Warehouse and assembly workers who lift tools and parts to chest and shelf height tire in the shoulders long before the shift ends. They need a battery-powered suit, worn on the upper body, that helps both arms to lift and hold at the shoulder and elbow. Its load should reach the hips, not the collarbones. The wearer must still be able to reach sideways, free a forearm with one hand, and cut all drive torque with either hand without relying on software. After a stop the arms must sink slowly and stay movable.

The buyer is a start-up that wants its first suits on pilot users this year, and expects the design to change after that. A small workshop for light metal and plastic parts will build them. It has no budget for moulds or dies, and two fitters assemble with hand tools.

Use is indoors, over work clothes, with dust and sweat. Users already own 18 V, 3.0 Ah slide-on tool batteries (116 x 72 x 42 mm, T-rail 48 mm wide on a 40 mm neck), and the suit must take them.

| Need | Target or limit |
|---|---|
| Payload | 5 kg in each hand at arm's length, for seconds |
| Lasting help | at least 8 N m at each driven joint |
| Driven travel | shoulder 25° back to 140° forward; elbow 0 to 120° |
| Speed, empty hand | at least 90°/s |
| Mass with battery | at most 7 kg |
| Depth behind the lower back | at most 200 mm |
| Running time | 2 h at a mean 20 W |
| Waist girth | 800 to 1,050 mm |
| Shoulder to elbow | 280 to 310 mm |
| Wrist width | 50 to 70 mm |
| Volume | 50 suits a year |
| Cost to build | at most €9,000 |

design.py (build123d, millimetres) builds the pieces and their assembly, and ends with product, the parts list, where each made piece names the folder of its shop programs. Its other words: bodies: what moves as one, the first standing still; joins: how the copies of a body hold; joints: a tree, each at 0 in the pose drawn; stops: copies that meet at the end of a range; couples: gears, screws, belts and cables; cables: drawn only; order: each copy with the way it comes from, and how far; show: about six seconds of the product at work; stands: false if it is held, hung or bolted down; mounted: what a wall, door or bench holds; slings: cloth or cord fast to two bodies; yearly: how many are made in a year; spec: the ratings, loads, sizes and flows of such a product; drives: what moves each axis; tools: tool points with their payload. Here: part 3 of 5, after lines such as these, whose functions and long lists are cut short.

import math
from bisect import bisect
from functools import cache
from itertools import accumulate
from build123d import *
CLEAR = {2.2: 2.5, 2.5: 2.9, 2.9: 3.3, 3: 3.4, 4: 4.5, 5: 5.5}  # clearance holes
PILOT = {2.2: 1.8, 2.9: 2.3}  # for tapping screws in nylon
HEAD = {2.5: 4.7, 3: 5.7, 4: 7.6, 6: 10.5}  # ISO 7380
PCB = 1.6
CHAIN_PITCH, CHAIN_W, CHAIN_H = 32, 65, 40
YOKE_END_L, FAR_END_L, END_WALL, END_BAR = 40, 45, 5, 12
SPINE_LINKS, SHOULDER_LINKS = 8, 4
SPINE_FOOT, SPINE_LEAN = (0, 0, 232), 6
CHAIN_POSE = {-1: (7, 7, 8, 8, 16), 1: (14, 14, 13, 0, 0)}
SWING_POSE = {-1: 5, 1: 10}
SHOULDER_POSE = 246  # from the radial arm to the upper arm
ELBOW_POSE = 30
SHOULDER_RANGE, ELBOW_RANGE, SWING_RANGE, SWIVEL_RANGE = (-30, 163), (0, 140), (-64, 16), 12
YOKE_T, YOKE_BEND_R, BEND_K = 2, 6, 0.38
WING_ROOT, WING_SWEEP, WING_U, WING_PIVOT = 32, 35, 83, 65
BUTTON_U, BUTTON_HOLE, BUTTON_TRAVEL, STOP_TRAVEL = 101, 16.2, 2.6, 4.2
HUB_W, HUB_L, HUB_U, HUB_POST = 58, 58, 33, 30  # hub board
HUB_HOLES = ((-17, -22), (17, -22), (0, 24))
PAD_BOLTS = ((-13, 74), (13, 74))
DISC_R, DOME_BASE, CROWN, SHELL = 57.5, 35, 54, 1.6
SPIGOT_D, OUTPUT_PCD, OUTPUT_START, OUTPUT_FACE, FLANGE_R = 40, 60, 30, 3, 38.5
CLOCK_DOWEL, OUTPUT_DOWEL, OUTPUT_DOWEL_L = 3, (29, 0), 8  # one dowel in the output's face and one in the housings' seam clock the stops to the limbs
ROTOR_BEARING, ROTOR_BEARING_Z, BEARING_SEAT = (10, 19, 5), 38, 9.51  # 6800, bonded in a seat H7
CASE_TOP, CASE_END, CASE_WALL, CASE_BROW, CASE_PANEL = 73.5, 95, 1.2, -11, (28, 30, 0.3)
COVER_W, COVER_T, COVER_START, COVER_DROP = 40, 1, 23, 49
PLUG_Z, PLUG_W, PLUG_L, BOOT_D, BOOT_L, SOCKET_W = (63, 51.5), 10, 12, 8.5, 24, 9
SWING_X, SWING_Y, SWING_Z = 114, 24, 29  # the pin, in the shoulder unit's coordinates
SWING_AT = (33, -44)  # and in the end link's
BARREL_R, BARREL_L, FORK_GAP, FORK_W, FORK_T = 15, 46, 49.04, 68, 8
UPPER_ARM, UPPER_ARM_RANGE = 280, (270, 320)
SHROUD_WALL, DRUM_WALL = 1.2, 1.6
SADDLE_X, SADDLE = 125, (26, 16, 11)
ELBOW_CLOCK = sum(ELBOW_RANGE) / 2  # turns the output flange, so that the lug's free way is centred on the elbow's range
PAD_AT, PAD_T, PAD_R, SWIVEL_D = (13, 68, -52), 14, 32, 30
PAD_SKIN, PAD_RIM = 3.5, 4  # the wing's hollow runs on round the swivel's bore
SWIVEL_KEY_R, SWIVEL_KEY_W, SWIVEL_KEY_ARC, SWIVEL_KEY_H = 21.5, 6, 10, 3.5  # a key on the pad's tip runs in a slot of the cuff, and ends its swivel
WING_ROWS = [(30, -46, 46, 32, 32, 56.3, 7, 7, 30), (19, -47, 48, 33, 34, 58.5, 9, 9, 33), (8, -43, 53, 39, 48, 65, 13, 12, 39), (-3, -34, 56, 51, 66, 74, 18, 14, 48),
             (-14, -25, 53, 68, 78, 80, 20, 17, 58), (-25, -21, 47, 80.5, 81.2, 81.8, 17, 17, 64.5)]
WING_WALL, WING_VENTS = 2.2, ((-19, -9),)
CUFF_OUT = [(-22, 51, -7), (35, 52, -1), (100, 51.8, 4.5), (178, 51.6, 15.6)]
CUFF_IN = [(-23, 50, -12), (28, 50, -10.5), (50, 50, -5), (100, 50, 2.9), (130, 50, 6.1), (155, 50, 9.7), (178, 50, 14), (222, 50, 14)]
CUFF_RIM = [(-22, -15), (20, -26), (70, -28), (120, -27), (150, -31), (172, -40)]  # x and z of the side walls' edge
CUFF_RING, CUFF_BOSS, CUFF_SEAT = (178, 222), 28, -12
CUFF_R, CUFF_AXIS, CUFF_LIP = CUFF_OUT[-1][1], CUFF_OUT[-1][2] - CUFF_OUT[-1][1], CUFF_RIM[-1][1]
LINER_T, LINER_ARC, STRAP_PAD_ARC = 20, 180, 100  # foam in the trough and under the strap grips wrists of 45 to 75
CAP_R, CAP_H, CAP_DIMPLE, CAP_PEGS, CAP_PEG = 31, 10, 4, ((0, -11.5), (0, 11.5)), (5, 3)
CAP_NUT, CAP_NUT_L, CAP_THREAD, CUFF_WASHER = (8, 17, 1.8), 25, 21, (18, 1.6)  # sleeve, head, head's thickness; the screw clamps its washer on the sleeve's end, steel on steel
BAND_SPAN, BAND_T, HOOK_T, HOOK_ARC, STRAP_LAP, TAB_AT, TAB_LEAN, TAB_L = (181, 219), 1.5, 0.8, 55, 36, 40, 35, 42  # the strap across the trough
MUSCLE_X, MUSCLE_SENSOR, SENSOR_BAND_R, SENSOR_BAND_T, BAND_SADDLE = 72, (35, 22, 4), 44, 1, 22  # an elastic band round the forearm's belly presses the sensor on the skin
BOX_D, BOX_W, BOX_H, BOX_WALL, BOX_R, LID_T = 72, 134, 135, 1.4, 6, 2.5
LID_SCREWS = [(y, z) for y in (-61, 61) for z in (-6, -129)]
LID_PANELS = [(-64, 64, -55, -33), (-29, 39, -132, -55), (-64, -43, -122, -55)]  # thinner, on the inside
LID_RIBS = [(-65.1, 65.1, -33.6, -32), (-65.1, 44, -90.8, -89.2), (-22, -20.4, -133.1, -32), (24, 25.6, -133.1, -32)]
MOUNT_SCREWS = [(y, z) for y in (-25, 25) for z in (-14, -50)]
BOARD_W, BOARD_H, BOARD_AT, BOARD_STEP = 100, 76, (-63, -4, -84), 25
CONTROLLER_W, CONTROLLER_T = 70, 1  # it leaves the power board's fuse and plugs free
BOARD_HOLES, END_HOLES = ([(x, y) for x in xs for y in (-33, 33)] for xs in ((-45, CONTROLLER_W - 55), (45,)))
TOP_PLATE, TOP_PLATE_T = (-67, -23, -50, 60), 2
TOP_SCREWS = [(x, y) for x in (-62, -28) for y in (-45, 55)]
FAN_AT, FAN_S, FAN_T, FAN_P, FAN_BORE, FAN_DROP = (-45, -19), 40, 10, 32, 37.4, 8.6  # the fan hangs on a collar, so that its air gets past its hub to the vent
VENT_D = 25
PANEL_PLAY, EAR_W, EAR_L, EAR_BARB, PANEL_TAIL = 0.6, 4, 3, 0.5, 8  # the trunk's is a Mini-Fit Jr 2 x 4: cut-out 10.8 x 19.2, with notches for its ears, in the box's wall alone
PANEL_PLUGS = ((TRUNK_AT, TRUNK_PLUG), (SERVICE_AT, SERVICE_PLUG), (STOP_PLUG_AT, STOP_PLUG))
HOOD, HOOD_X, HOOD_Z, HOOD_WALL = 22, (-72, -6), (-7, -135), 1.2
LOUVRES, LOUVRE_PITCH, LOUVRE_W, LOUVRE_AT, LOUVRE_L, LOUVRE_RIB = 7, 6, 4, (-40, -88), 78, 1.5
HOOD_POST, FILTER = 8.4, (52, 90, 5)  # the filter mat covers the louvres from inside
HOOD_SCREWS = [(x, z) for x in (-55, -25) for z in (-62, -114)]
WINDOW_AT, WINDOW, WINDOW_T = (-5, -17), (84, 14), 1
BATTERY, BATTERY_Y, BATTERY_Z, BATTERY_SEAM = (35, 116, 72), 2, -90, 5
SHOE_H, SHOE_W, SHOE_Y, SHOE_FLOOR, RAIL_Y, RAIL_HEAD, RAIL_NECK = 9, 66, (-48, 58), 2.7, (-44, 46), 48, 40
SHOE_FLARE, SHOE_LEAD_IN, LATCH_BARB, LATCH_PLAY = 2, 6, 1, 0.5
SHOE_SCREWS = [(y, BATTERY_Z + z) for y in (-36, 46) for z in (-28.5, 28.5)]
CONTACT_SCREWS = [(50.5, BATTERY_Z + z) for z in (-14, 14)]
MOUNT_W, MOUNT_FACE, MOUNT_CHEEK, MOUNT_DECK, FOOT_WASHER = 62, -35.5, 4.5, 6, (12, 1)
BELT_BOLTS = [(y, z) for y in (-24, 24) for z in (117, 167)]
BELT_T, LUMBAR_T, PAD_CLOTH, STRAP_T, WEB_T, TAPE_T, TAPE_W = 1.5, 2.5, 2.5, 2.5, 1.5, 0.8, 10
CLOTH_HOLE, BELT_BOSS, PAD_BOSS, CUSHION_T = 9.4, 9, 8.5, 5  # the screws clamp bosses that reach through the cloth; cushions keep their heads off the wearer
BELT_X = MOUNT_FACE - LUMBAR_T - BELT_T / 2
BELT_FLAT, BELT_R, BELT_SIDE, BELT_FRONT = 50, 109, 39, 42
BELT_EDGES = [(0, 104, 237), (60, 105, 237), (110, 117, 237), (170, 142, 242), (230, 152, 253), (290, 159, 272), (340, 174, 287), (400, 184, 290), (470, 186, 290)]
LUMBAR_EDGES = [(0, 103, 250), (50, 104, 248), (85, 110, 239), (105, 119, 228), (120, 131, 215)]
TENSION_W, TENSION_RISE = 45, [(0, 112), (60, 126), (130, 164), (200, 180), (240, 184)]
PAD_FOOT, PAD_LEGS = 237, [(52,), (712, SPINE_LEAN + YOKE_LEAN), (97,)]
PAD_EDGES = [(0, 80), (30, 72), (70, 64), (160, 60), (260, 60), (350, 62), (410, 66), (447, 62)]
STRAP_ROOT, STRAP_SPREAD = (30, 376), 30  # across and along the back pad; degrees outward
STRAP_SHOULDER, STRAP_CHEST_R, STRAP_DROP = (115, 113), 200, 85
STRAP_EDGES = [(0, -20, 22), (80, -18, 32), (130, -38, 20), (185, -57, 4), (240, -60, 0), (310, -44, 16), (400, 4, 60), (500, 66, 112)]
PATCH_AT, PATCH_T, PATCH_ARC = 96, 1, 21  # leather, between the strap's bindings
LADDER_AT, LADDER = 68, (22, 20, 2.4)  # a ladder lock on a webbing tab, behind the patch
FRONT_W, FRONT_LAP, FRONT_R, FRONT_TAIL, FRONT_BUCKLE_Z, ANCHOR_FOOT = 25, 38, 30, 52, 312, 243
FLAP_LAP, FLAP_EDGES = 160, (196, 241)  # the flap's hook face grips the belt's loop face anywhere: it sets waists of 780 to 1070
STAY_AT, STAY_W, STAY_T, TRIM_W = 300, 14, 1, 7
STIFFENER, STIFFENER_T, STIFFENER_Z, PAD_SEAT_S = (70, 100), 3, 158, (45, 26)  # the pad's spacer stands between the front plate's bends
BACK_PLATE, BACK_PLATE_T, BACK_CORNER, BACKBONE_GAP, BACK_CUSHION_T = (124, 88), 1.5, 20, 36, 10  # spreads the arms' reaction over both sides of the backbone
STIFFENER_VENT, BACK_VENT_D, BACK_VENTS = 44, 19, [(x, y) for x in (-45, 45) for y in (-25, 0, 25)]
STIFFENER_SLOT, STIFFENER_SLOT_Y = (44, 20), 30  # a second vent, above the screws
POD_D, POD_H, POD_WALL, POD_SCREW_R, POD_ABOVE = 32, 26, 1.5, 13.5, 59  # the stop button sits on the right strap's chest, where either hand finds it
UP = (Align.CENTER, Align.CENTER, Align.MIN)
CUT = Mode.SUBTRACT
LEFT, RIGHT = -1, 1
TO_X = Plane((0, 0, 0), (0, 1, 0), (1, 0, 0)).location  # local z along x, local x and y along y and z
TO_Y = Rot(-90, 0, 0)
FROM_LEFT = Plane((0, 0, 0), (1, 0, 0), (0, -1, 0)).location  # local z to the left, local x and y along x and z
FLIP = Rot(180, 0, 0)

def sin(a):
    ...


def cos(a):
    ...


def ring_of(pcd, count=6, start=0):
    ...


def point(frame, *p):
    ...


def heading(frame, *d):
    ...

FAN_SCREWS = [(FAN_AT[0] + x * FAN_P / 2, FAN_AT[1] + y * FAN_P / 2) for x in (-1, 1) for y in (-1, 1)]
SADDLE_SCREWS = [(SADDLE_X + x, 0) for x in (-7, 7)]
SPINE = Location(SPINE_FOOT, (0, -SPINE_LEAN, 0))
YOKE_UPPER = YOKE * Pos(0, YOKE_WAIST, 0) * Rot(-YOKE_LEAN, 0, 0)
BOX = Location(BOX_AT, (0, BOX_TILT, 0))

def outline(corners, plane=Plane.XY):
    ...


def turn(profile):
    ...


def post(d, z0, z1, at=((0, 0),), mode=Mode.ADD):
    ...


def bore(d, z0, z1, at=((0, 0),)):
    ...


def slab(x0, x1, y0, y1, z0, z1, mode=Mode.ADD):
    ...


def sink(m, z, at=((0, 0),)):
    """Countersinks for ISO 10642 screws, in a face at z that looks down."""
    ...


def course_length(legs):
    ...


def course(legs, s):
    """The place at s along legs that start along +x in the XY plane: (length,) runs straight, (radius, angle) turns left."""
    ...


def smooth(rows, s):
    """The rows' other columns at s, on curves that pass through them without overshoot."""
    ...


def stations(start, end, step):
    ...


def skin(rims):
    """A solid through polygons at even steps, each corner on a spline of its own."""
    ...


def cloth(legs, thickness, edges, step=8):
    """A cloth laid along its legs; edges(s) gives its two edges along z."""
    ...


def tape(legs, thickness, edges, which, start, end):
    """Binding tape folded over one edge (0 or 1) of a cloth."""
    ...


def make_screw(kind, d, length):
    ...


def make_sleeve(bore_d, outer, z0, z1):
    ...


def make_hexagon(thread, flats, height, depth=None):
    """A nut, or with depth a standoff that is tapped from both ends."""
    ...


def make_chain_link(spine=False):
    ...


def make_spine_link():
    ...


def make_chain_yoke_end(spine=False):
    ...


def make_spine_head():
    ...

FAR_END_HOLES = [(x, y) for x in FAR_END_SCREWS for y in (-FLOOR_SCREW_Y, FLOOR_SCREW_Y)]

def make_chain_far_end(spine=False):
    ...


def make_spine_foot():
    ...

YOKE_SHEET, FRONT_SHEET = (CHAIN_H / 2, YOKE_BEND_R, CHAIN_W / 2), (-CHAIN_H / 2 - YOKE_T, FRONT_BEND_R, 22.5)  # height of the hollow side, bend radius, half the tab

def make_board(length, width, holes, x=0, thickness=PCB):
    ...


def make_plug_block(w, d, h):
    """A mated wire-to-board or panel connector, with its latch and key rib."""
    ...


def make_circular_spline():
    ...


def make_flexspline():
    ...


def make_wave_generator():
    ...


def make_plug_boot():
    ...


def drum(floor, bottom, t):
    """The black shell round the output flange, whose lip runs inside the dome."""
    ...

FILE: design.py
def make_sleeve_saddle():
    length, width, height = SADDLE
    with BuildPart() as saddle:
        slab(-length / 2, length / 2, -width / 2, width / 2, 0, height)
        fillet(saddle.edges().filter_by(lambda e: e.center().Z > 0.1), 3.5)
        bore(4, 0, 6, [(x - SADDLE_X, y) for x, y in SADDLE_SCREWS])  # inserts M3
    return saddle.part


SWIVEL = Plane(PAD_AT, (1, 0, 0), (0, 1, 0)).location


def swivel_keys(half, width, *middles):
    with BuildSketch() as keys:
        for middle in middles:
            SlotArc(Edge.make_circle(SWIVEL_KEY_R, start_angle=middle - half, end_angle=middle + half), width)
    return keys.sketch


def pad_outline(inset, reach):
    with BuildSketch() as pad:
        Circle(PAD_R - inset)
        Polygon((inset - PAD_R - 2.3, -reach), (PAD_R - inset + 2.3, -reach), (PAD_R - inset, 0), (inset - PAD_R, 0), align=None)
    return pad.sketch


def wing_section(height, x0, x1, y0, y1, crown, t0, t1, inner):
    with BuildSketch(Plane.XY.offset(height)) as section:
        with BuildLine():
            ThreePointArc((x0, y0), ((x0 + x1) / 2, crown), (x1, y1))
            Line((x1, y1), (x1 - 1, y1 - t1))
            ThreePointArc((x1 - 1, y1 - t1), ((x0 + x1) / 2, inner), (x0 + 1, y0 - t0))
            Line((x0 + 1, y0 - t0), (x0, y0))
        make_face()
    return section.sketch


def wing_hollow():
    """The room inside the wing; a wall stays toward the drum, and a web toward the swivel's pad."""
    w, slant = WING_WALL, 1.35 * WING_WALL
    with BuildPart() as hollow:
        loft([wing_section(z, x0 + 3, x1 - 3, y0 - w, y1 - w, crown - slant, t0 - 2 * slant, t1 - 2 * slant, inner + slant) for z, x0, x1, y0, y1, crown, t0, t1, inner in WING_ROWS])
        revolve(outline([(0, -1 - w), (48 + w, -1 - w), (DISC_R + 0.5, 9), (DISC_R + 0.5, 14), (2 * DISC_R, 14), (2 * DISC_R, DOME_BASE), (0, DOME_BASE)], Plane.XZ), Axis.Z, mode=CUT)
        slab(-60, 60, 0, 100, -30, PAD_AT[2] + CUFF_BOSS + 1 + w, CUT)
    return hollow.part


@cache
def make_elbow_bracket_left():
    """Wing and pad are one closed box, which the elbow's torque twists."""
    screws, (dowel,) = ring_of(OUTPUT_PCD, 6, ELBOW_CLOCK + OUTPUT_START), ring_of(2 * OUTPUT_DOWEL[0], 1, ELBOW_CLOCK)
    with BuildPart() as bracket:
        loft([wing_section(*row) for row in WING_ROWS])
        add(wing_hollow(), mode=CUT)
        with Locations(TO_Y):
            bore(5, 40, 54, [(x, -z) for x, z in WING_VENTS])  # lets the powder out
        revolve(outline([(0, -1), (48, -1), (48, 3.8), (54.7, 9.2), (DISC_R - 1.1, 17), (DISC_R - 1.1, DOME_BASE), (0, DOME_BASE)], Plane.XZ), Axis.Z, mode=CUT)
        revolve(drum(SPIGOT_D / 2 + 0.1, -3, DRUM_WALL), Axis.Z)
        with BuildSketch(Plane(SWIVEL)):
            add(pad_outline(0, CUFF_BOSS + 2))
        extrude(amount=PAD_T)
        with BuildSketch(Plane(SWIVEL).offset(PAD_SKIN)):
            add(pad_outline(PAD_RIM, CUFF_BOSS - 1))
            Circle(SWIVEL_D / 2 + PAD_SKIN, mode=CUT)
        extrude(amount=PAD_T - 2 * PAD_SKIN, mode=CUT)
        with Locations(SWIVEL * Pos(0, 0, PAD_T / 2) * TO_Y):
            bore(5, -CUFF_BOSS - 6, 2 - CUFF_BOSS, [(x, 0) for x in (-20, 0, 20)])  # powder ways through the web
        with Locations(SWIVEL):
            bore(SWIVEL_D + 0.6, 0, PAD_T)
            bore(2 * CUFF_BOSS + 2, -12, 0)
            bore(5, 0, PAD_T / 2, ring_of(2 * PAD_R - 18, 4, 45)[:2])
        with BuildSketch(Plane(SWIVEL)):
            add(swivel_keys(SWIVEL_KEY_ARC, SWIVEL_KEY_W, 90))
        extrude(amount=-SWIVEL_KEY_H)
        bore(17, -1, OUTPUT_FACE, ring_of(OUTPUT_PCD + 2, 6, ELBOW_CLOCK)[1:])  # pockets
        revolve(outline([(FLANGE_R + 3, -1), (48, -1), (52.5, 6), (52, 9), (FLANGE_R + 3, 9)], Plane.XZ.rotated((0, 0, 160))), Axis.Z, 215, mode=CUT)
        bore(CLEAR[4], -3, OUTPUT_FACE, screws)
        sink(4, -3, screws)
        bore(CLEAR[CLOCK_DOWEL], -3, OUTPUT_FACE, [dowel])
    return bracket.part


def make_elbow_bracket_right():
    with BuildPart() as bracket:
        add(mirror(make_elbow_bracket_left(), Plane.XZ, mode=Mode.PRIVATE))
    return bracket.part


MUSCLE_SLOPE = math.degrees(math.atan2(CUFF_IN[3][2] - CUFF_IN[2][2], CUFF_IN[3][0] - CUFF_IN[2][0]))
SENSOR_BAND = Pos(CUFF_IN[2][0], 0, CUFF_IN[2][2]) * Rot(0, -MUSCLE_SLOPE, 0) * Pos(MUSCLE_X - CUFF_IN[2][0], 0, -0.5 - SENSOR_BAND_R) * FLIP  # x along the forearm
SENSOR_DROP = math.sqrt((SENSOR_BAND_R - SENSOR_BAND_T) ** 2 - (MUSCLE_SENSOR[1] / 2 + 1) ** 2)  # from the band's middle to the flat under the sensor


def cuff_section(x, r, under):
    with BuildSketch(Plane((x, 0, under - r), (0, 0, -1), (1, 0, 0))) as section:
        Circle(r)
    return section.sketch

def make_forearm_cuff():
    """A trough under the forearm, open at the top."""
    start, end = CUFF_RING
    with BuildPart() as cuff:
        loft([cuff_section(*row) for row in CUFF_OUT])
        extrude(cuff_section(*CUFF_OUT[-1]), end - start)
        loft([cuff_section(*row) for row in CUFF_IN], ruled=True, mode=CUT)
        with BuildSketch(Plane.XZ):  # the side walls rise from the tail to the strap's lips
            with BuildLine():
                Spline(*CUFF_RIM)
                Polyline(CUFF_RIM[-1], (end + 1, CUFF_LIP), (end + 1, -120), (-40, -120), (-40, CUFF_RIM[0][1]), CUFF_RIM[0])
            make_face()
        extrude(amount=70, both=True, mode=CUT)
        with BuildSketch(Plane.XY.offset(CUFF_LIP)):  # the tail narrows to the boss
            Polygon((-40, -60), (47, -60), (-14, -24), (-14, 24), (47, 60), (-40, 60), align=None)
        extrude(amount=-CUFF_LIP, mode=CUT)
        slab(-10, PAD_R + 10, -40, 40, -0.2, 10, CUT)
        post(2 * CUFF_BOSS, CUFF_SEAT, -0.2)
        with BuildSketch(Plane.XY.offset(CUFF_SEAT - 1)):  # pockets on both sides of a rib in the boss's rear quarter
            Circle(CUFF_BOSS - 3)
            Circle(SWIVEL_D / 2 - 2, mode=CUT)
            Polygon((0, 0), (-CUFF_BOSS, CUFF_BOSS), (-CUFF_BOSS, -CUFF_BOSS), align=None, mode=Mode.INTERSECT)
            Rectangle(2 * CUFF_BOSS, 5, mode=CUT)
        extrude(amount=9, mode=CUT)
        extrude(swivel_keys(SWIVEL_KEY_ARC + SWIVEL_RANGE, SWIVEL_KEY_W + 0.6, 90, 270), -SWIVEL_KEY_H - 0.5, mode=CUT)
        bore(CLEAR[CAP_PEG[0]], -CAP_PEG[1] - 0.4, 0, CAP_PEGS)  # the sleeve nut centres the cap, and the pegs only keep it from turning
        bore(CAP_NUT[0] + 0.2, CUFF_SEAT, 0)
        bore(CUFF_WASHER[0] + 0.6, CUFF_SEAT - 3, CUFF_WASHER_Z)
        with BuildSketch(Plane(SENSOR_BAND * TO_X)):  # a saddle for the sensor's band
            with Locations((0, -SENSOR_BAND_R)):
                Rectangle(BAND_SADDLE, 3)
            Circle(SENSOR_BAND_R, mode=CUT)
        extrude(amount=BAND_W / 2, both=True)
    return cuff.part


CAP_NUT_Z = PAD_T + 0.2 + CAP_H - CAP_DIMPLE - CAP_NUT[2]
CUFF_WASHER_Z = CAP_NUT_Z - CAP_NUT_L


def make_swivel_cap():
    base, top = PAD_T + 0.2, PAD_T + 0.2 + CAP_H
    floor = top - CAP_DIMPLE
    with BuildPart() as cap:
        with BuildSketch(Plane.XZ):
            with BuildLine():
                Polyline((9, floor), (0, floor), (0, -0.2), (SWIVEL_D / 2 - 0.4, -0.2), (SWIVEL_D / 2, 0.2), (SWIVEL_D / 2, base), (CAP_R, base), (CAP_R, base + 3))
                Spline((CAP_R, base + 3), (CAP_R - 4, top - 1.5), (20, top), (13.5, top - 2.2), (9, floor), tangents=((0, 1), (-1, 0)))
            make_face()
        revolve(axis=Axis.Z)
        with BuildSketch(Plane.XY.offset(base)):  # pockets
            with PolarLocations(0, 2, 90), PolarLocations(22, 3, -36, 108):
                Circle(5.5)
        extrude(amount=5.8, mode=CUT)
        with Locations(Pos(0, 0, top + 2.2) * TO_X):  # a shallow groove runs from the dimple to the rim
            bore(8, 0, CAP_R)
        post(CAP_PEG[0], -CAP_PEG[1], 0, CAP_PEGS)
        bore(CAP_NUT[0] + 0.2, -1, top)
        bore(CAP_NUT[1] + 0.5, CAP_NUT_Z, top)
    return cap.part


def make_cap_nut():
    sleeve, head, t = CAP_NUT
    with BuildPart() as nut:
        turn([(3, -CAP_NUT_L), (sleeve / 2, -CAP_NUT_L, 0.2), (sleeve / 2, 0), (head / 2, 0), (head / 2, t, 0.5), (0, t), (0, CAP_THREAD - CAP_NUT_L), (3, CAP_THREAD - CAP_NUT_L)])
        with BuildSketch(Plane.XY.offset(t)):
            RegularPolygon(2, 6, major_radius=False)
        extrude(amount=-3.5, mode=CUT)
    return nut.part


BAND = Pos(sum(BAND_SPAN) / 2, 0, CUFF_AXIS) * Plane((0, 0, 0), (0, 1, 0), (-1, 0, 0)).location  # x across the cuff, y to its open top, z along it
BAND_W, LIP_ANGLE = BAND_SPAN[1] - BAND_SPAN[0], math.degrees(math.asin((CUFF_AXIS - CUFF_LIP) / CUFF_R))


def make_arc_band(radius, thickness, start, arc, width=BAND_W):
    with BuildPart() as band:
        with BuildSketch(Plane.XZ.rotated((0, 0, start))):
            with Locations((radius, 0)):
                Rectangle(thickness, width, align=(Align.MIN, Align.CENTER))
        revolve(axis=Axis.Z, revolution_arc=arc)
    return band.part


def make_cuff_hook_tape():
    return make_arc_band(CUFF_R, HOOK_T, LIP_ANGLE - HOOK_ARC, HOOK_ARC)


def make_cuff_strap():
    """Drawn over the forearm and pressed on the hook tapes; one pull at its tab tears it open."""
    radius, start = CUFF_R + HOOK_T, LIP_ANGLE - STRAP_LAP
    with BuildPart() as strap:
        add(make_arc_band(radius, BAND_T, start, 180 - 2 * start))
        with BuildSketch(Plane(Rot(0, 0, TAB_AT) * Pos(radius + 0.1, 0, 0) * Rot(0, 0, 90 - TAB_LEAN) * Rot(90, 0, 0))):
            Rectangle(TAB_L, BAND_W - 8, align=(Align.MIN, Align.CENTER))
            fillet(vertices().group_by(Axis.X)[-1], 10)
        extrude(amount=BAND_T - 0.3)
    return strap.part


def make_cuff_liner():
    return make_arc_band(CUFF_IN[-1][1] - LINER_T, LINER_T, -90 - LINER_ARC / 2, LINER_ARC)


def make_strap_pad():
    return make_arc_band(CUFF_R + HOOK_T - LINER_T, LINER_T, 90 - STRAP_PAD_ARC / 2, STRAP_PAD_ARC)


def make_sensor_band():
    """As worn, stretched by a fifth. It lies flat behind the sensor."""
    with BuildPart() as band:
        for inset, mode in ((0, Mode.ADD), (SENSOR_BAND_T, CUT)):
            with BuildSketch(Plane.YZ):
                Circle(SENSOR_BAND_R - inset)
                split(bisect_by=Plane.YZ.offset(inset - SENSOR_DROP - SENSOR_BAND_T))
            extrude(amount=BAND_W / 2, both=True, mode=mode)
    return band.part


def make_muscle_sensor():
    length, width, height = MUSCLE_SENSOR
    with BuildPart() as sensor:
        Box(length, width, height - 0.5, align=UP)
        fillet(sensor.edges().filter_by(Axis.Z), 4)
        with GridLocations(length / 3, 0, 3, 1):  # dry electrodes
            Box(5, width - 6, height, align=UP)
    return sensor.part


# ================================================================ control box
def box_section(inset, x):
    with BuildSketch(Plane.YZ.offset(x)) as section:
        with Locations((0, -BOX_H / 2)):
            RectangleRounded(BOX_W - 2 * inset, BOX_H - 2 * inset, BOX_R - inset)
    return section.sketch


BOARD_POSTS = [(BOARD_AT[1] + y, BOARD_AT[2] + z) for y, z in BOARD_HOLES + END_HOLES]


def make_box():
    wall, side = BOX_WALL, BOX_W / 2
    with BuildPart() as box:
        extrude(box_section(0, -BOX_D), BOX_D - LID_T)
        extrude(box_section(wall, wall - BOX_D), BOX_D, mode=CUT)
        with Locations(TO_X):
            post(2 * BOX_R - 1.5 * wall, -LID_T - 14, -LID_T, LID_SCREWS)
            bore(PILOT[2.9], -LID_T - 11, -LID_T, LID_SCREWS)
            post(8, 1 - BOX_D, BOARD_AT[0], BOARD_POSTS)
            bore(4, BOARD_AT[0] - 7, BOARD_AT[0], BOARD_POSTS)  # inserts M3
            for k in (-1, 1):  # two pads for the waist mount's cheeks and screws
                slab(k * 18, k * 32, -57, -1, 1 - BOX_D, 4 - BOX_D)
            bore(CLEAR[4], -BOX_D, 4 - BOX_D, MOUNT_SCREWS)
        post(7, -9, -1, TOP_SCREWS)
        bore(PILOT[2.9], -9, 0, TOP_SCREWS)
        with Locations(FAN_AT):
            slab(-FAN_S / 2, FAN_S / 2, -FAN_S / 2, FAN_S / 2, -FAN_DROP, -1)
            bore(FAN_BORE, -FAN_DROP, -wall)
        bore(CLEAR[3], -FAN_DROP, 0, FAN_SCREWS)
        with BuildSketch():  # the fan's grille, and the connectors
            with Locations(FAN_AT):
                Circle(VENT_D / 2 - 1.5)
                with GridLocations(7, 0, 2, 1):
                    Rectangle(1.2, VENT_D, mode=CUT)
            for at, (w, d, _) in PANEL_PLUGS:
                with Locations(at):
                    Rectangle(w + 2 * PANEL_PLAY, d + 2 * PANEL_PLAY)
                    Rectangle(EAR_W + 0.4, d + 2 * EAR_L)
        extrude(amount=-wall, mode=CUT)
        with Locations(FROM_LEFT):
            post(7, side - 8, side - 1, HOOD_SCREWS)
            bore(PILOT[2.9], side - 8, side, HOOD_SCREWS)
            slab(LOUVRE_AT[0] - 20, LOUVRE_AT[0] + 20, LOUVRE_AT[1] - 20, LOUVRE_AT[1] + 20, side - wall, side, CUT)  # air from the hood
    return box.part


def make_lid():
    with BuildPart() as lid:
        extrude(box_section(0, -LID_T), LID_T)
        fillet(lid.edges().group_by(Axis.X)[-1], 1.2)
        with Locations(TO_X):
            for y0, y1, z0, z1 in LID_PANELS:
                slab(y0, y1, z0, z1, -LID_T, -BOX_WALL, CUT)
            for y0, y1, z0, z1 in LID_RIBS:
                slab(y0, y1, z0, z1, -LID_T - 4, -1)
            bore(CLEAR[2.9], -LID_T, 0, LID_SCREWS + SHOE_SCREWS)
            bore(7, -LID_T, 0, [(CONTACT_SCREWS[0][0], BATTERY_Z)])  # battery leads
            bore(CLEAR[3], -LID_T, 0, CONTACT_SCREWS)
        for more, depth in ((0.3, WINDOW_T), (-4, LID_T)):
            with BuildSketch(Plane.YZ):
                with Locations(WINDOW_AT):
                    RectangleRounded(WINDOW[0] + more, WINDOW[1] + more, 2)
            extrude(amount=-depth, mode=CUT)
    return lid.part


def make_window():
    with BuildPart() as window:
        with BuildSketch():
            RectangleRounded(*WINDOW, 2)
        extrude(amount=WINDOW_T)
    return window.part


def make_air_hood():
    (x0, x1), (top, bottom), side, wall = HOOD_X, HOOD_Z, BOX_W / 2, HOOD_WALL
    face = side + HOOD
    with BuildPart() as hood:
        for inset, mode in ((0, Mode.ADD), (wall, CUT)):
            extrude(outline([(-side, top - inset), (-face + inset, top - inset - 4), (-face + inset, bottom + inset), (-side, bottom + inset)], Plane.YZ.offset(x0 + inset)), x1 - x0 - 2 * inset, dir=(1, 0, 0), mode=mode)
        with BuildSketch(Plane(FROM_LEFT).offset(face)):
            with Locations(LOUVRE_AT), GridLocations(LOUVRE_PITCH, 0, LOUVRES, 1):
                SlotOverall(LOUVRE_L, LOUVRE_W, rotation=90)
        extrude(amount=-wall, mode=CUT)
        with BuildSketch(Plane(FROM_LEFT).offset(face)):  # ribs between the louvres
            with Locations(LOUVRE_AT), GridLocations(LOUVRE_PITCH, 0, LOUVRES + 1, 1):
                SlotOverall(LOUVRE_L + 6, LOUVRE_RIB, rotation=90)
        extrude(amount=LOUVRE_RIB)
        with Locations(FROM_LEFT):
            post(HOOD_POST, side, face - 0.4, HOOD_SCREWS)
            bore(6, side + 3, face + LOUVRE_RIB, HOOD_SCREWS)
            bore(CLEAR[2.9], side, face, HOOD_SCREWS)
    return hood.part


def make_filter_mat():
    """Pushed over the hood's posts, against the back of its louvres."""
    (x, z), (width, height, thickness), face = LOUVRE_AT, FILTER, BOX_W / 2 + HOOD - HOOD_WALL
    with BuildPart() as mat:
        with Locations(FROM_LEFT):
            slab(x - width / 2, x + width / 2, z - height / 2, z + height / 2, face - thickness, face)
            bore(HOOD_POST - 0.06, face - thickness, face, HOOD_SCREWS)  # grips the posts
    return mat.part


def make_top_plate():
    x0, x1, y0, y1 = TOP_PLATE
    with BuildPart() as plate:
        with BuildSketch():
            with Locations(((x0 + x1) / 2, (y0 + y1) / 2)):
                RectangleRounded(x1 - x0, y1 - y0, 2)
            with Locations(*TOP_SCREWS, *FAN_SCREWS):
                Circle(CLEAR[3] / 2, mode=CUT)
            with Locations(FAN_AT):
                Circle(VENT_D / 2, mode=CUT)
            for at, (w, d, _) in PANEL_PLUGS:
                with Locations(at):
                    RectangleRounded(w + 4, d + 2 * EAR_L + 3, 1, mode=CUT)
        extrude(amount=TOP_PLATE_T)
    return plate.part


def make_panel_plug(w, d, h):
    """A snap-in panel connector with its plug; the panel's face is z = 0."""
    with BuildPart() as plug:
        add(make_plug_block(w, d, h))
        slab(-w / 2, w / 2, -d / 2, d / 2, -PANEL_TAIL, 0)
        under, notch = -BOX_WALL - 0.05, d / 2 + EAR_L
        ear = [(d / 2, -PANEL_TAIL), (notch + EAR_BARB, under), (notch, under), (notch, 0), (notch + 1, 0), (notch + 1, 2)]
        extrude(outline(ear + [(-y, z) for y, z in ear[::-1]], Plane.YZ), EAR_W / 2, both=True)  # the ears' spring slits are not drawn, nor the silicone that seals the gap round the plug
    return plug.part


def make_power_board():
    return make_board(BOARD_W, BOARD_H, BOARD_HOLES + END_HOLES)


def make_controller_board():
    return make_board(CONTROLLER_W, BOARD_H, BOARD_HOLES, (CONTROLLER_W - BOARD_W) / 2, CONTROLLER_T)


def battery_rail(play, y0, y1, mode):
    """The pack's slide rail, a T."""
    slab(SHOE_FLOOR + 0.3 - play, 6 + play, y0, y1, BATTERY_Z - RAIL_HEAD / 2 - play, BATTERY_Z + RAIL_HEAD / 2 + play, mode)
    slab(5, SHOE_H + 0.4, y0, y1, BATTERY_Z - RAIL_NECK / 2 - play, BATTERY_Z + RAIL_NECK / 2 + play, mode)


def make_battery_shoe():
    with BuildPart() as shoe:
        slab(0, SHOE_H, *SHOE_Y, BATTERY_Z - SHOE_W / 2, BATTERY_Z + SHOE_W / 2)
        fillet(shoe.edges().filter_by(Axis.X), 3)
        battery_rail(0.3, SHOE_Y[0], SHOE_Y[1] - 3, CUT)
        slab(0, SHOE_FLOOR, RAIL_Y[0] + 14, RAIL_Y[1] - 8, BATTERY_Z - 17, BATTERY_Z + 17, CUT)
        for k in (-1, 1):  # both rails are hollow between their screws
            slab(0, SHOE_H - 1.5, SHOE_SCREWS[0][0] + 6, SHOE_SCREWS[-1][0] - 6, BATTERY_Z + k * (RAIL_HEAD / 2 + 2.3), BATTERY_Z + k * (SHOE_W / 2 - 1.4), CUT)
        for width, x0, x1, rise in ((RAIL_HEAD + 0.6, SHOE_FLOOR, 6.3, SHOE_FLARE - 0.5), (RAIL_NECK + 0.6, 6.3, SHOE_H, 0)):  # the mouth flares, and guides the pack in
            loft([outline([(x0, -half), (top, -half), (top, half), (x0, half)], Plane((0, y, BATTERY_Z), (1, 0, 0), (0, -1, 0)))
                  for y, half, top in ((SHOE_Y[0], width / 2 + SHOE_FLARE, x1 + rise), (SHOE_Y[0] + SHOE_LEAD_IN, width / 2, x1))], mode=CUT)
        slab(SHOE_FLOOR - LATCH_BARB, SHOE_FLOOR, RAIL_Y[0] - LATCH_PLAY, RAIL_Y[0] + 5, BATTERY_Z - 8, BATTERY_Z + 8, CUT)  # the latch's notch
        with Locations(TO_X):
            bore(PILOT[2.9], 0, SHOE_H - 1.2, SHOE_SCREWS)
            bore(CLEAR[3], 0, SHOE_FLOOR, CONTACT_SCREWS)
            bore(7, 0, SHOE_FLOOR, [(CONTACT_SCREWS[0][0], BATTERY_Z)])
    return shoe.part


def battery_blades(play, mode):
    for z in (-8, 8):
        slab(3.6 - play, 6.2 + play, RAIL_Y[1] - 10 - play, RAIL_Y[1] + 1, BATTERY_Z + z - 0.4, BATTERY_Z + z + 0.4, mode)


def make_battery_contacts():
    with BuildPart() as contacts:
        slab(SHOE_FLOOR, 6.5, RAIL_Y[1], SHOE_Y[1] - 3.2, BATTERY_Z - 18, BATTERY_Z + 18)
        battery_blades(0, Mode.ADD)
        with Locations(TO_X):
            bore(3, 0, SHOE_H, CONTACT_SCREWS)
    return contacts.part


def make_battery():
    (depth, length, width), x0, z = BATTERY, SHOE_H + 0.3, BATTERY_Z
    y0, latch = BATTERY_Y - length / 2, RAIL_Y[0]
    with BuildPart() as pack:
        slab(x0, x0 + depth, y0, y0 + length, z - width / 2, z + width / 2)
        fillet(pack.edges().filter_by(Axis.X), 12)
        fillet(pack.edges().group_by(Axis.X)[-1], 6)
        with BuildSketch(Plane.YZ.offset(x0 + BATTERY_SEAM)):  # the seam between its two shells
            with Locations((BATTERY_Y, z)):
                Rectangle(length, width)
                RectangleRounded(length - 1, width - 1, 11.5, mode=CUT)
        extrude(amount=0.6, mode=CUT)
        for k in (-1, 1):  # guard ribs beside the release button, and the label's recess in each flank
            with Locations(Pos(x0 + 15, y0 + 1, z + k * 21) * TO_X):
                post(7, -14, 14)
            with BuildSketch(Plane.XY.offset(z + k * width / 2)):
                with Locations((x0 + 17, BATTERY_Y)):
                    RectangleRounded(18, length - 30, 7)
            extrude(amount=-k * 0.5, mode=CUT)
        slab(x0 + 1, x0 + 15, y0 - 2, y0 + 1, z - 15, z + 15)
        slab(x0 + depth - 0.4, x0 + depth, y0 + 14, y0 + length - 14, z - 23, z + 23, CUT)
        battery_rail(0, *RAIL_Y, Mode.ADD)
        battery_blades(0.5, CUT)
        slab(SHOE_FLOOR, x0 - 1, latch, latch + 24, z - 7.5, z + 7.5, CUT)
        slab(SHOE_FLOOR + 0.3, SHOE_FLOOR + 1.8, latch, latch + 25, z - 6.5, z + 6.5)  # latch tongue and its barb
        extrude(outline([(SHOE_FLOOR + 0.4, latch), (SHOE_FLOOR - LATCH_BARB, latch), (SHOE_FLOOR - LATCH_BARB, latch + 1), (SHOE_FLOOR + 0.4, latch + 4)], Plane.XY.offset(z)), 6.5, both=True)
    return pack.part


def make_fan_frame():
    with BuildPart() as frame:
        with BuildSketch():
            RectangleRounded(FAN_S, FAN_S, 3.4)
            Circle(FAN_BORE / 2, mode=CUT)
            with GridLocations(FAN_P, FAN_P, 2, 2):
                Circle(1.75, mode=CUT)
        extrude(amount=FAN_T)
        post(21, 0, 2)
        with PolarLocations(14.5, 3):
            Box(10, 3.8, 2, align=UP)
    return frame.part


def make_fan_rotor():
    with BuildPart() as rotor:
        post(21, 2.4, FAN_T - 0.5)
        with Locations((0, 0, 6)), PolarLocations(13.5, 7):
            Box(8, 9, 0.8, rotation=(38, 0, 0))
    return rotor.part


def make_stop_body():
    with BuildPart() as body:
        turn([(0, -14), (7.9, -14), (7.9, -9.5), (8, -9.5), (8, 0), (10, 0), (10, 5, 0.6), (6.7, 5), (6.7, 0), (0, 0)])
        for x in (-4.4, 4.4):
            for y in (-4, 4):
                slab(x - 1.4, x + 1.4, y - 0.25, y + 0.25, -19, -14)
    return body.part


def make_stop_head():
    with BuildPart() as head:
        post(30, 13, 27)
        fillet(head.edges().group_by(Axis.Z)[-1], 7)
        post(13.2, 4.2, 14)
    return head.part


POD_SCREWS = [(k * POD_SCREW_R, 0) for k in (-1, 1)]


def make_stop_pod():
    """A cup on the strap, whose x runs down the strap."""
    with BuildPart() as pod:
        post(POD_D, 0, POD_H)
        fillet(pod.edges().group_by(Axis.Z)[-1], 2)
        bore(POD_D - 2 * POD_WALL, 0, POD_H - POD_WALL)
        post(6, 0, 11, POD_SCREWS)
        bore(PILOT[2.9], 0, 9, POD_SCREWS)
        bore(BUTTON_HOLE, 0, POD_H)
        for y in (-1, 1):  # room for the strap's bindings
            slab(-POD_D, POD_D, y * 11, y * POD_D, 0, TAPE_T + 0.2, CUT)
        with Locations(Pos(0, 7, 3.5) * TO_X):
            bore(3.2, -POD_D, 0)  # the lead
    return pod.part


# ================================================================ waist mount and harness
FOOT_LINK = SPINE * Rot(0, 90, 0)
WAIST = Pos(*SPINE_FOOT)


def make_waist_mount():
    link, box = WAIST.inverse() * FOOT_LINK, WAIST.inverse() * BOX
    xz = lambda frame, *p: (point(frame, *p).X, point(frame, *p).Z)
    face = -CHAIN_H / 2
    top, heel, nose, chin = xz(link, 9, 0, face), xz(link, FAR_END_L + 2, 0, face), xz(box, -BOX_D, 0, -3), xz(box, -BOX_D, 0, -57)
    with BuildPart() as mount:
        extrude(outline([(MOUNT_FACE, top[1], 4), top, heel, nose, chin, (MOUNT_FACE, chin[1] + 6, 3)], Plane.XZ), MOUNT_W / 2, both=True)
        with BuildSketch(Plane.XZ):  # windows between the belt's and the box's screws
            with Locations((-14, -84)):
                SlotOverall(34, 20, rotation=70)
            with Locations((-14, -126)):
                Circle(7)
        extrude(amount=MOUNT_W / 2, both=True, mode=CUT)
        slab(MOUNT_FACE + 3, 30, MOUNT_CHEEK - MOUNT_W / 2, MOUNT_W / 2 - MOUNT_CHEEK, heel[1] - 4, -200, CUT)  # leaves two cheeks on a plate
        with Locations(link):
            slab(13, FAR_END_L - 1, -13.5, 13.5, face - 4, face - 30, CUT)  # pocket behind the spine's foot
            bore(CLEAR[4], face - MOUNT_DECK, face, FAR_END_HOLES)
            bore(FOOT_WASHER[0] + 0.6, face - 30, face - MOUNT_DECK, FAR_END_HOLES)
        with Locations(box * TO_X):
            post(11, -BOX_D - 11, -BOX_D, MOUNT_SCREWS)
            bore(5, -BOX_D - 10, -BOX_D, MOUNT_SCREWS)  # inserts M4
        with Locations(WAIST.inverse() * TO_X):
            post(BELT_BOSS, BELT_X - BELT_T / 2, MOUNT_FACE + 7, BELT_BOLTS)
            bore(5, BELT_X - BELT_T / 2, MOUNT_FACE + 5.5, BELT_BOLTS)
    return mount.part


def round_waist(x):
    """From the middle of the back, a course to the left; its z is the height."""
    return Plane((x, 0, 0), (0, -1, 0), (0, 0, 1)).location


BELT_HALF = [(BELT_R, -90), (BELT_SIDE,), (BELT_R, -90), (BELT_FRONT,)]
BELT_LEGS = [*BELT_HALF[::-1], (2 * BELT_FLAT,), *BELT_HALF]
BELT_MIDDLE = course_length(BELT_LEGS) / 2
BELT = round_waist(BELT_X) * course(BELT_LEGS, BELT_MIDDLE).inverse()
BELT_FRONT_X = BELT_X - 2 * BELT_R - BELT_SIDE
LUMBAR_R = BELT_R + (BELT_T + LUMBAR_T) / 2
LUMBAR_HALF = [(LUMBAR_R, -math.degrees((LUMBAR_EDGES[-1][0] - BELT_FLAT - 8) / LUMBAR_R)), (8,)]
LUMBAR_LEGS = [*LUMBAR_HALF[::-1], (2 * BELT_FLAT,), *LUMBAR_HALF]
LUMBAR = round_waist(MOUNT_FACE - LUMBAR_T / 2) * course(LUMBAR_LEGS, LUMBAR_EDGES[-1][0]).inverse()


def belt_edges(s):
    return smooth(BELT_EDGES, abs(s - BELT_MIDDLE))


def lumbar_edges(s):
    return smooth(LUMBAR_EDGES, abs(s - LUMBAR_EDGES[-1][0]))


def make_belt():
    with BuildPart() as belt:
        add(cloth(BELT_LEGS, BELT_T, belt_edges, 10))
        with Locations(BELT.inverse() * TO_X):
            bore(CLOTH_HOLE, BELT_X - 10, BELT_X + 10, BELT_BOLTS)
    return belt.part


def make_belt_binding():
    length, bare = 2 * BELT_MIDDLE, LUMBAR_EDGES[-1][0] - 22
    with BuildPart() as binding:
        add([tape(BELT_LEGS, BELT_T, belt_edges, k, a, b) for k in (0, 1) for a, b in ((0, BELT_MIDDLE - bare), (BELT_MIDDLE + bare, length))])
    return binding.part


def make_lumbar_pad():
    with BuildPart() as pad:
        add(cloth(LUMBAR_LEGS, LUMBAR_T, lumbar_edges, 4))
        with Locations(LUMBAR.inverse() * TO_X):
            bore(CLOTH_HOLE, BELT_X - 10, BELT_X + 20, BELT_BOLTS)
    return pad.part


def make_lumbar_binding():
    """Tape along the pad's lower edge, on both sides of the waist mount, and up both its ends from the tension straps."""
    middle, out, strips = LUMBAR_EDGES[-1][0], LUMBAR_T / 2, []
    for k in (-1, 1):
        along = [middle + k * s for s in stations(MOUNT_W / 2 + 1, middle - 12, 8)]
        strips.append(skin([[point(course(LUMBAR_LEGS, s), 0, out + y, lumbar_edges(s)[0] + z) for y, z in ((0, 0), (TAPE_T, 0), (TAPE_T, TRIM_W), (0, TRIM_W))] for s in along]))
    with BuildPart() as binding:
        add(strips)
        for s in (TRIM_W / 2, 2 * middle - TRIM_W / 2):
            with Locations(course(LUMBAR_LEGS, s)):
                slab(-TRIM_W / 2, TRIM_W / 2, out, out + TAPE_T, tension_edges(middle - TENSION_START)[1] + 3, LUMBAR_EDGES[-1][2])
    return binding.part


STAY_EDGES = belt_edges(BELT_MIDDLE + STAY_AT)
STAYS = [BELT * course(BELT_LEGS, BELT_MIDDLE + k * STAY_AT) * Pos(0, BELT_T / 2, sum(STAY_EDGES) / 2) for k in (1, -1)]


def make_belt_stay():
    with BuildPart() as stay:
        Box(STAY_W, STAY_T, STAY_EDGES[1] - STAY_EDGES[0] - 2 * TAPE_W - 6, align=(Align.CENTER, Align.MIN, Align.CENTER))
    return stay.part


FLAP_R = BELT_R + BELT_T
FLAP_LEGS = [(2 * BELT_FLAT,), (FLAP_R, -math.degrees((FLAP_LAP - BELT_FRONT - 4) / FLAP_R)), (4,)]
FLAP = Plane((BELT_FRONT_X - BELT_T, -BELT_FLAT, 0), (0, 1, 0), (0, 0, 1)).location


def flap_edges(s):
    return FLAP_EDGES


def make_belt_flap():
    with BuildPart() as flap:
        add(cloth(FLAP_LEGS, BELT_T, flap_edges, 4))
    return flap.part


TENSION_START = MOUNT_W / 2 + 1
TENSION_R = LUMBAR_R + (LUMBAR_T + WEB_T) / 2
TENSION_LAND = BELT_R + (BELT_T + WEB_T) / 2
TENSION_EASE = (TENSION_LAND - TENSION_R * sin(40) - 3 * cos(40)) / (1 - sin(40))
TENSION_LEGS = [(BELT_FLAT - TENSION_START,), (TENSION_R, -40), (3,), (TENSION_EASE, -50), (52,)]


def tension_edges(s):
    low = smooth(TENSION_RISE, s)[0]
    return low, low + TENSION_W


def mirrored(shape, plane):
    with BuildPart() as other:
        add(mirror(shape, plane, mode=Mode.PRIVATE))
    return other.part


def make_tension_strap_left():
    with BuildPart() as strap:
        add(cloth(TENSION_LEGS, WEB_T, tension_edges))
    return strap.part


def make_tension_strap_right():
    return mirrored(make_tension_strap_left(), Plane.XY)


BACK_PAD = Plane((MOUNT_FACE - LUMBAR_T - PAD_CLOTH / 2, 0, PAD_FOOT), (0, 0, 1), (0, -1, 0)).location  # y to the front, z to the left
PAD_LENGTH = course_length(PAD_LEGS)
PAD_TOP = BACK_PAD * course(PAD_LEGS, PAD_LENGTH)
PAD_BACK = point(YOKE_UPPER.inverse() * PAD_TOP, 0, -PAD_CLOTH / 2, 0).Z  # the pad's back, in the yoke's coordinates


def pad_edges(s):
    half = smooth(PAD_EDGES, s)[0]
    return -half, half


def make_back_pad():
    with BuildPart() as pad:
        add(cloth(PAD_LEGS, PAD_CLOTH, pad_edges, 10))
        with Locations(BACK_PAD.inverse() * YOKE_UPPER):
            bore(CLOTH_HOLE, PAD_BACK - 20, PAD_BACK + 10, PAD_BOLTS)
    return pad.part


def make_pad_binding():
    with BuildPart() as binding:
        add([tape(PAD_LEGS, PAD_CLOTH, pad_edges, k, 4, STRAP_ROOT[1] - 16) for k in (0, 1)])
    return binding.part


PAD_HOLES, STIFFENER_HOLES = [(x, 0) for x, _ in PAD_BOLTS], [(y, z - STIFFENER_Z) for y, z in BELT_BOLTS]


def make_pad_spacer():
    front, foot = FRONT_SHEET[0], PAD_BACK - PAD_CLOTH - STRAP_T
    with BuildPart() as spacer:
        with BuildSketch(Plane.XY.offset(PAD_BACK)):
            RectangleRounded(*PAD_SEAT_S, 6)
            RectangleRounded(PAD_SEAT_S[0] - 3, PAD_SEAT_S[1] - 3, 4.5, mode=CUT)
            with Locations(*PAD_HOLES):
                Rectangle(1.5, PAD_SEAT_S[1] - 1)
                Circle(PAD_BOSS / 2)
        extrude(amount=front - PAD_BACK)
        post(PAD_BOSS, foot, PAD_BACK, PAD_HOLES)
        bore(CLEAR[4], foot, front, PAD_HOLES)
    return spacer.part


def make_panel(size, corner, thickness, hole, holes):
    with BuildPart() as panel:
        with BuildSketch():
            RectangleRounded(*size, corner)
            with Locations(*holes):
                Circle(hole / 2, mode=CUT)
        extrude(amount=thickness)
    return panel.part


def make_pad_clamp():
    with BuildPart() as plate:
        add(make_panel(BACK_PLATE, BACK_CORNER, BACK_PLATE_T, CLEAR[4], PAD_HOLES))
        bore(BACK_VENT_D, 0, BACK_PLATE_T, BACK_VENTS)
    return plate.part


def make_neck_cushion():
    with BuildPart() as cushion:
        with BuildSketch():
            RectangleRounded(*BACK_PLATE, BACK_CORNER)
            with Locations((BACKBONE_GAP / 2, 0)):
                Rectangle(*BACK_PLATE, align=(Align.MIN, Align.CENTER), mode=Mode.INTERSECT)
        extrude(amount=BACK_CUSHION_T)
    return cushion.part


def make_back_stiffener():
    with BuildPart() as stiffener:
        add(make_panel(STIFFENER, 14, STIFFENER_T, CLEAR[4], STIFFENER_HOLES))
        bore(STIFFENER_VENT, 0, STIFFENER_T, [(0, (STIFFENER_HOLES[0][1] + STIFFENER_HOLES[1][1]) / 2)])
        with BuildSketch():
            with Locations((0, STIFFENER_SLOT_Y)):
                SlotOverall(*STIFFENER_SLOT)
        extrude(amount=STIFFENER_T, mode=CUT)
    return stiffener.part


def make_lumbar_cushion():
    return make_panel(STIFFENER, 14, CUSHION_T, HEAD[4] + 0.4, STIFFENER_HOLES)


STRAP = BACK_PAD * course(PAD_LEGS, STRAP_ROOT[1]) * Pos(0, (PAD_CLOTH + STRAP_T) / 2, STRAP_ROOT[0]) * Rot(0, -STRAP_SPREAD, 0)
STRAP_TURN = 180 + math.degrees(math.atan2(heading(STRAP, 0, 1, 0).Z, heading(STRAP, 1, 0, 0).Z))  # until it hangs plumb
STRAP_LEGS = [(40,), STRAP_SHOULDER, (8,), (STRAP_CHEST_R, STRAP_TURN - STRAP_SHOULDER[1]), (STRAP_DROP,)]
STRAP_LENGTH = course_length(STRAP_LEGS)


def strap_edges(s):
    return smooth(STRAP_EDGES, s)


def make_shoulder_strap_left():
    with BuildPart() as strap:
        add(cloth(STRAP_LEGS, STRAP_T, strap_edges))
    return strap.part


POD_S = STRAP_LENGTH - POD_ABOVE
POD_SLANT = math.degrees(math.atan2(sum(strap_edges(POD_S + 1)) - sum(strap_edges(POD_S - 1)), 4))
POD_HOLES = [(POD_S + x * cos(POD_SLANT), sum(strap_edges(POD_S)) / 2 + x * sin(POD_SLANT)) for x, _ in POD_SCREWS]  # along and across the strap


def on_right_strap(s, across, height=0):
    """A place on the strap's outer face, in the strap's coordinates; its z points outward."""
    return course(STRAP_LEGS, s) * Pos(0, -STRAP_T / 2 - height, -across) * Rot(90, 0, 0)


def make_shoulder_strap_right():
    with BuildPart() as strap:
        add(mirrored(make_shoulder_strap_left(), Plane.XY))
        with Locations(*[on_right_strap(*hole) for hole in POD_HOLES]):
            bore(CLEAR[2.9], -2 * STRAP_T, STRAP_T)
    return strap.part


def make_strap_binding_left():
    with BuildPart() as binding:
        add([tape(STRAP_LEGS, STRAP_T, strap_edges, k, 80, STRAP_LENGTH - FRONT_LAP - 4) for k in (0, 1)])
    return binding.part


def make_strap_binding_right():
    return mirrored(make_strap_binding_left(), Plane.XY)


PATCH_LEGS = [(3,), (STRAP_SHOULDER[0] + (STRAP_T + PATCH_T) / 2, PATCH_ARC)]
PATCH = STRAP * course(STRAP_LEGS, PATCH_AT) * Pos(-PATCH_LEGS[0][0], -(STRAP_T + PATCH_T) / 2, 0)

def patch_edges(s):
    inner, outer = strap_edges(PATCH_AT - PATCH_LEGS[0][0] + s)
    return inner + TAPE_W + 1, outer - TAPE_W - 1


def make_strap_patch_left():
    with BuildPart() as patch:
        add(cloth(PATCH_LEGS, PATCH_T, patch_edges, 4))
    return patch.part


def make_strap_patch_right():
    return mirrored(make_strap_patch_left(), Plane.XY)


LADDER_SEAT = STRAP * course(STRAP_LEGS, LADDER_AT) * Pos(0, STRAP_SHOULDER[0], sum(strap_edges(PATCH_AT - LADDER[0] / 2)) / 2)  # on the shoulder's axis


def make_ladder_lock():
    (length, width, height), r = LADDER, STRAP_SHOULDER[0] + STRAP_T / 2
    half, tab = (math.degrees(s / r) for s in (length / 2, PATCH_AT - PATCH_LEGS[0][0] - LADDER_AT - 0.5))
    with BuildPart() as lock:
        add(make_arc_band(r, height, -90 - half, 2 * half, width + 5))
        with PolarLocations(r + height, 3, -90 - 0.55 * half, 1.1 * half, endpoint=True):
            Box(2 * height, length / 7, width, mode=CUT)
        add(make_arc_band(r, PATCH_T, -90, tab, width))
    return lock.part


def front_webbing_course():
    """From a lap on the strap's end through the buckle, and on as a loose tail; and the anchor, from its seam on the belt over the binding into the buckle."""
    end, down = STRAP * course(STRAP_LEGS, STRAP_LENGTH), Vector(0, 0, -1)
    out, tip = heading(end, 0, -1, 0), point(end, 0, -(STRAP_T + WEB_T) / 2, sum(strap_edges(STRAP_LENGTH)) / 2)
    seam, rise, jog = Vector(BELT_FRONT_X + BELT_R, -BELT_FLAT, ANCHOR_FOOT) + out * (BELT_R + (BELT_T + WEB_T) / 2), TAPE_T + 0.05, 8
    ramp, buckle_top = (rise - 2 * FRONT_R * (1 - cos(jog / 2))) / sin(jog / 2), FRONT_BUCKLE_Z + 12
    anchor = [(18,), (FRONT_R, jog / 2), (ramp,), (FRONT_R, -jog / 2), (buckle_top - 1 - ANCHOR_FOOT - 18 - 2 * FRONT_R * sin(jog / 2) - ramp * cos(jog / 2),)]
    land = seam + out * (rise + WEB_T) - down * (buckle_top - ANCHOR_FOOT)
    step, fall = (tip - land).dot(out), tip.Z - land.Z
    run = math.sqrt(fall**2 + step**2 - 4 * FRONT_R * step)
    slant = math.degrees(math.atan2(step - 2 * FRONT_R, fall) + math.atan2(2 * FRONT_R, run))
    legs = [(FRONT_LAP,), (FRONT_R, -slant), (run,), (FRONT_R, slant), (26,), (FRONT_R, 20), (FRONT_TAIL / 2,), (FRONT_R, -32), (FRONT_TAIL / 2,)]
    return Plane(land + out * step - down * (fall + FRONT_LAP), down, down.cross(out)).location, legs, Plane(seam, -down, out.cross(down)).location, anchor


FRONT, FRONT_LEGS, ANCHOR, ANCHOR_LEGS = front_webbing_course()
ADJUSTER = FRONT * course(FRONT_LEGS, course_length(FRONT_LEGS[:4]) + 12) * Pos(0, -WEB_T / 2, 0)


def front_edges(s):
    return -FRONT_W / 2, FRONT_W / 2


def make_front_webbing():
    with BuildPart() as webbing:
        add(cloth(FRONT_LEGS, WEB_T, front_edges, 4))
    return webbing.part


def make_front_anchor():
    with BuildPart() as anchor:
        add(cloth(ANCHOR_LEGS, WEB_T, front_edges, 2))
    return anchor.part


def make_adjuster():
    with BuildPart() as adjuster:
        Box(22, 7.5, FRONT_W + 7)
        fillet(adjuster.edges().filter_by(Axis.Y), 4)
        Box(22, 2 * WEB_T, FRONT_W + 1, mode=CUT)
        with Locations((-5, 0, 0), (5, 0, 0)):
            Box(5, 7.5, FRONT_W + 1, mode=CUT)
    return adjuster.part


def make_stud_standoff():
    with BuildPart() as standoff:
        add(make_hexagon(3, 5.5, BOARD_STEP, BOARD_STEP))
        post(3, -6, BOARD_STEP - 8)
    return standoff.part


def other_side(frame):
    """The place of a piece that is mirrored in its own XY plane, on the wearer's right."""
    flip = lambda v: Vector(v.X, -v.Y, v.Z)
    return Plane(flip(frame.position), flip(heading(frame, 1, 0, 0)), -flip(heading(frame, 0, 0, 1))).location


# ================================================================ layout
SIDES = (LEFT, RIGHT)
SPINE_PIVOTS = [SPINE * Pos(0, 0, k * CHAIN_PITCH) * Rot(0, 90, 0) for k in range(SPINE_LINKS + 1)]


def chain_frames(side):
    """The yoke end, the links and the far end of a shoulder chain."""
    root = YOKE_UPPER * Pos(side * WING_ROOT, WING_U, 0) * Rot(0, side * WING_SWEEP, 0) * Rot(0, 0, 90 - 90 * side) * Pos(WING_PIVOT, 0, 0)
    steps = [Pos(CHAIN_PITCH * (k > 0), 0, 0) * Rot(0, -angle, 0) for k, angle in enumerate(CHAIN_POSE[side])]
    return list(accumulate([root, *steps], lambda a, b: a * b))


CHAINS = [chain_frames(side) for side in SIDES]
FAR_ENDS = [chain[-1] for chain in CHAINS]
YOKE_ENDS = [SPINE_PIVOTS[-1], *[chain[0] for chain in CHAINS]]
SWINGS = [end * Pos(SWING_AT[0], 0, SWING_AT[1]) for end in FAR_ENDS]
SWING_PINS = [swing * Rot(-90 * side, 0, 0) * Pos(0, 0, -FORK_W / 2) for swing, side in zip(SWINGS, SIDES)]  # z up, from the fork's underside
SHOULDERS = [swing * Rot(0, -SWING_POSE[side], 0) * Plane((0, 0, 0), (0, 0, 1), (1, 0, 0)).location * Pos(-SWING_X, -side * SWING_Y, -SWING_Z) for swing, side in zip(SWINGS, SIDES)]
BARRELS = [unit * Pos(SWING_X, side * SWING_Y, SWING_Z) * Rot(90 * side, 0, 0) for unit, side in zip(SHOULDERS, SIDES)]  # z up, from the middle
ARMS = [unit * Rot(0, 0, -side * SHOULDER_POSE) for unit, side in zip(SHOULDERS, SIDES)]
ELBOWS = [arm * Pos(UPPER_ARM, 0, 0) * Rot(0, 0, 180) for arm in ARMS]
FOREARMS = [unit * Rot(0, 0, -side * (180 - ELBOW_POSE)) for unit, side in zip(ELBOWS, SIDES)]
SWIVELS = [FOREARMS[0] * SWIVEL, FOREARMS[1] * other_side(SWIVEL) * FLIP]
UNITS = SHOULDERS + ELBOWS
FLANGES = ARMS + [arm * Rot(0, 0, -side * ELBOW_CLOCK) for arm, side in zip(FOREARMS, SIDES)]
ROTOR_BEARINGS = [unit * Pos(0, 0, ROTOR_BEARING_Z + k * ROTOR_BEARING[2]) for unit in UNITS for k in (0, 1)]
JOINT_PLUGS = [unit * Pos(CASE_END + COVER_T, 0, z) * TO_X for unit in UNITS for z in PLUG_Z]
HUB = YOKE_UPPER * Pos(0, HUB_U, HUB_POST - CHAIN_H / 2 + PCB) * Rot(0, 180, 0)
BUTTON = YOKE_UPPER * Pos(0, BUTTON_U, CHAIN_H / 2 + YOKE_T)
PAD_SEAT = YOKE_UPPER * Pos(0, PAD_BOLTS[0][1], 0)
BOX_BACK = BOX * TO_X
BOARDS = [BOX * Pos(*BOARD_AT) * TO_X * Pos(0, 0, k * (PCB + BOARD_STEP)) for k in (0, 1)]
FAN = BOX * Pos(*FAN_AT, -FAN_DROP - FAN_T)
POD = other_side(STRAP) * on_right_strap(POD_S, sum(strap_edges(POD_S)) / 2) * Rot(0, 0, -POD_SLANT)
STOP = POD * Pos(0, 0, POD_H)
BANDS = [swivel * BAND * Rot(0, 90 + 90 * side, 0) for swivel, side in zip(SWIVELS, SIDES)]  # x toward the wearer
SENSOR_BANDS = [swivel * SENSOR_BAND * Rot(0, 0, 90 - 90 * side) for swivel, side in zip(SWIVELS, SIDES)]  # y toward the wearer
BACK_PLATE_Z = PAD_BACK - PAD_CLOTH - STRAP_T - BACK_PLATE_T
TENSION = round_waist(MOUNT_FACE + WEB_T / 2) * Pos(TENSION_START, 0, 0)
HUB_POSTS = [(x, HUB_U + y) for x, y in HUB_HOLES]
STIFFENER_X = BELT_X - BELT_T / 2 - STIFFENER_T


def at(frames, z=0, points=((0, 0),), turned=Location()):
    """Places at a pattern of points on the plane z of each frame."""
    return [frame * Pos(x, y, z) * turned for frame in (frames if isinstance(frames, list) else [frames]) for x, y in points]


def each(places, piece):
    return [place * piece for place in places]


if __name__ == "__main__":
    face, link = CHAIN_H / 2 + YOKE_T, make_chain_link()
    boot, flexspline, spline, generator = make_plug_boot(), make_flexspline(), make_circular_spline(), make_wave_generator()
    insert_m3, insert_m4 = make_sleeve(3, 4, -4, 0), make_sleeve(4, 5, -8, 0)
    assembly = Compound(children=[
        WAIST * make_waist_mount(),  # Waist mount-1
        *each(at(BOX_BACK, -BOX_D, MOUNT_SCREWS) + at(TO_X, STIFFENER_X + STIFFENER_T, BELT_BOLTS, FLIP), insert_m4),  # Mount insert
        # spine and shoulder chains
        FOOT_LINK * make_spine_foot(),  # Spine foot-1
        *each(SPINE_PIVOTS[1:], make_spine_link()),  # Spine link
        YOKE_ENDS[0] * make_spine_head(),  # Spine head-1
        *each(at(FOOT_LINK, -CHAIN_H / 2 - MOUNT_DECK, FAR_END_HOLES, FLIP), make_sleeve(4.3, FOOT_WASHER[0], 0, FOOT_WASHER[1])),  # Foot washer
        *each(at(FOOT_LINK, -CHAIN_H / 2 - MOUNT_DECK - FOOT_WASHER[1], FAR_END_HOLES, FLIP), make_screw("ISO4762", 4, 12)),  # Foot screw
        *each(YOKE_ENDS[1:], make_chain_yoke_end()),  # Chain root
        *[chain[1] * link for chain in CHAINS],  # Chain link A
        *[chain[2] * link for chain in CHAINS],  # Chain link B
        *[chain[3] * link for chain in CHAINS],  # Chain link C
        *[chain[4] * link for chain in CHAINS],  # Chain link D
        *each(FAR_ENDS, make_chain_far_end()),  # Chain end
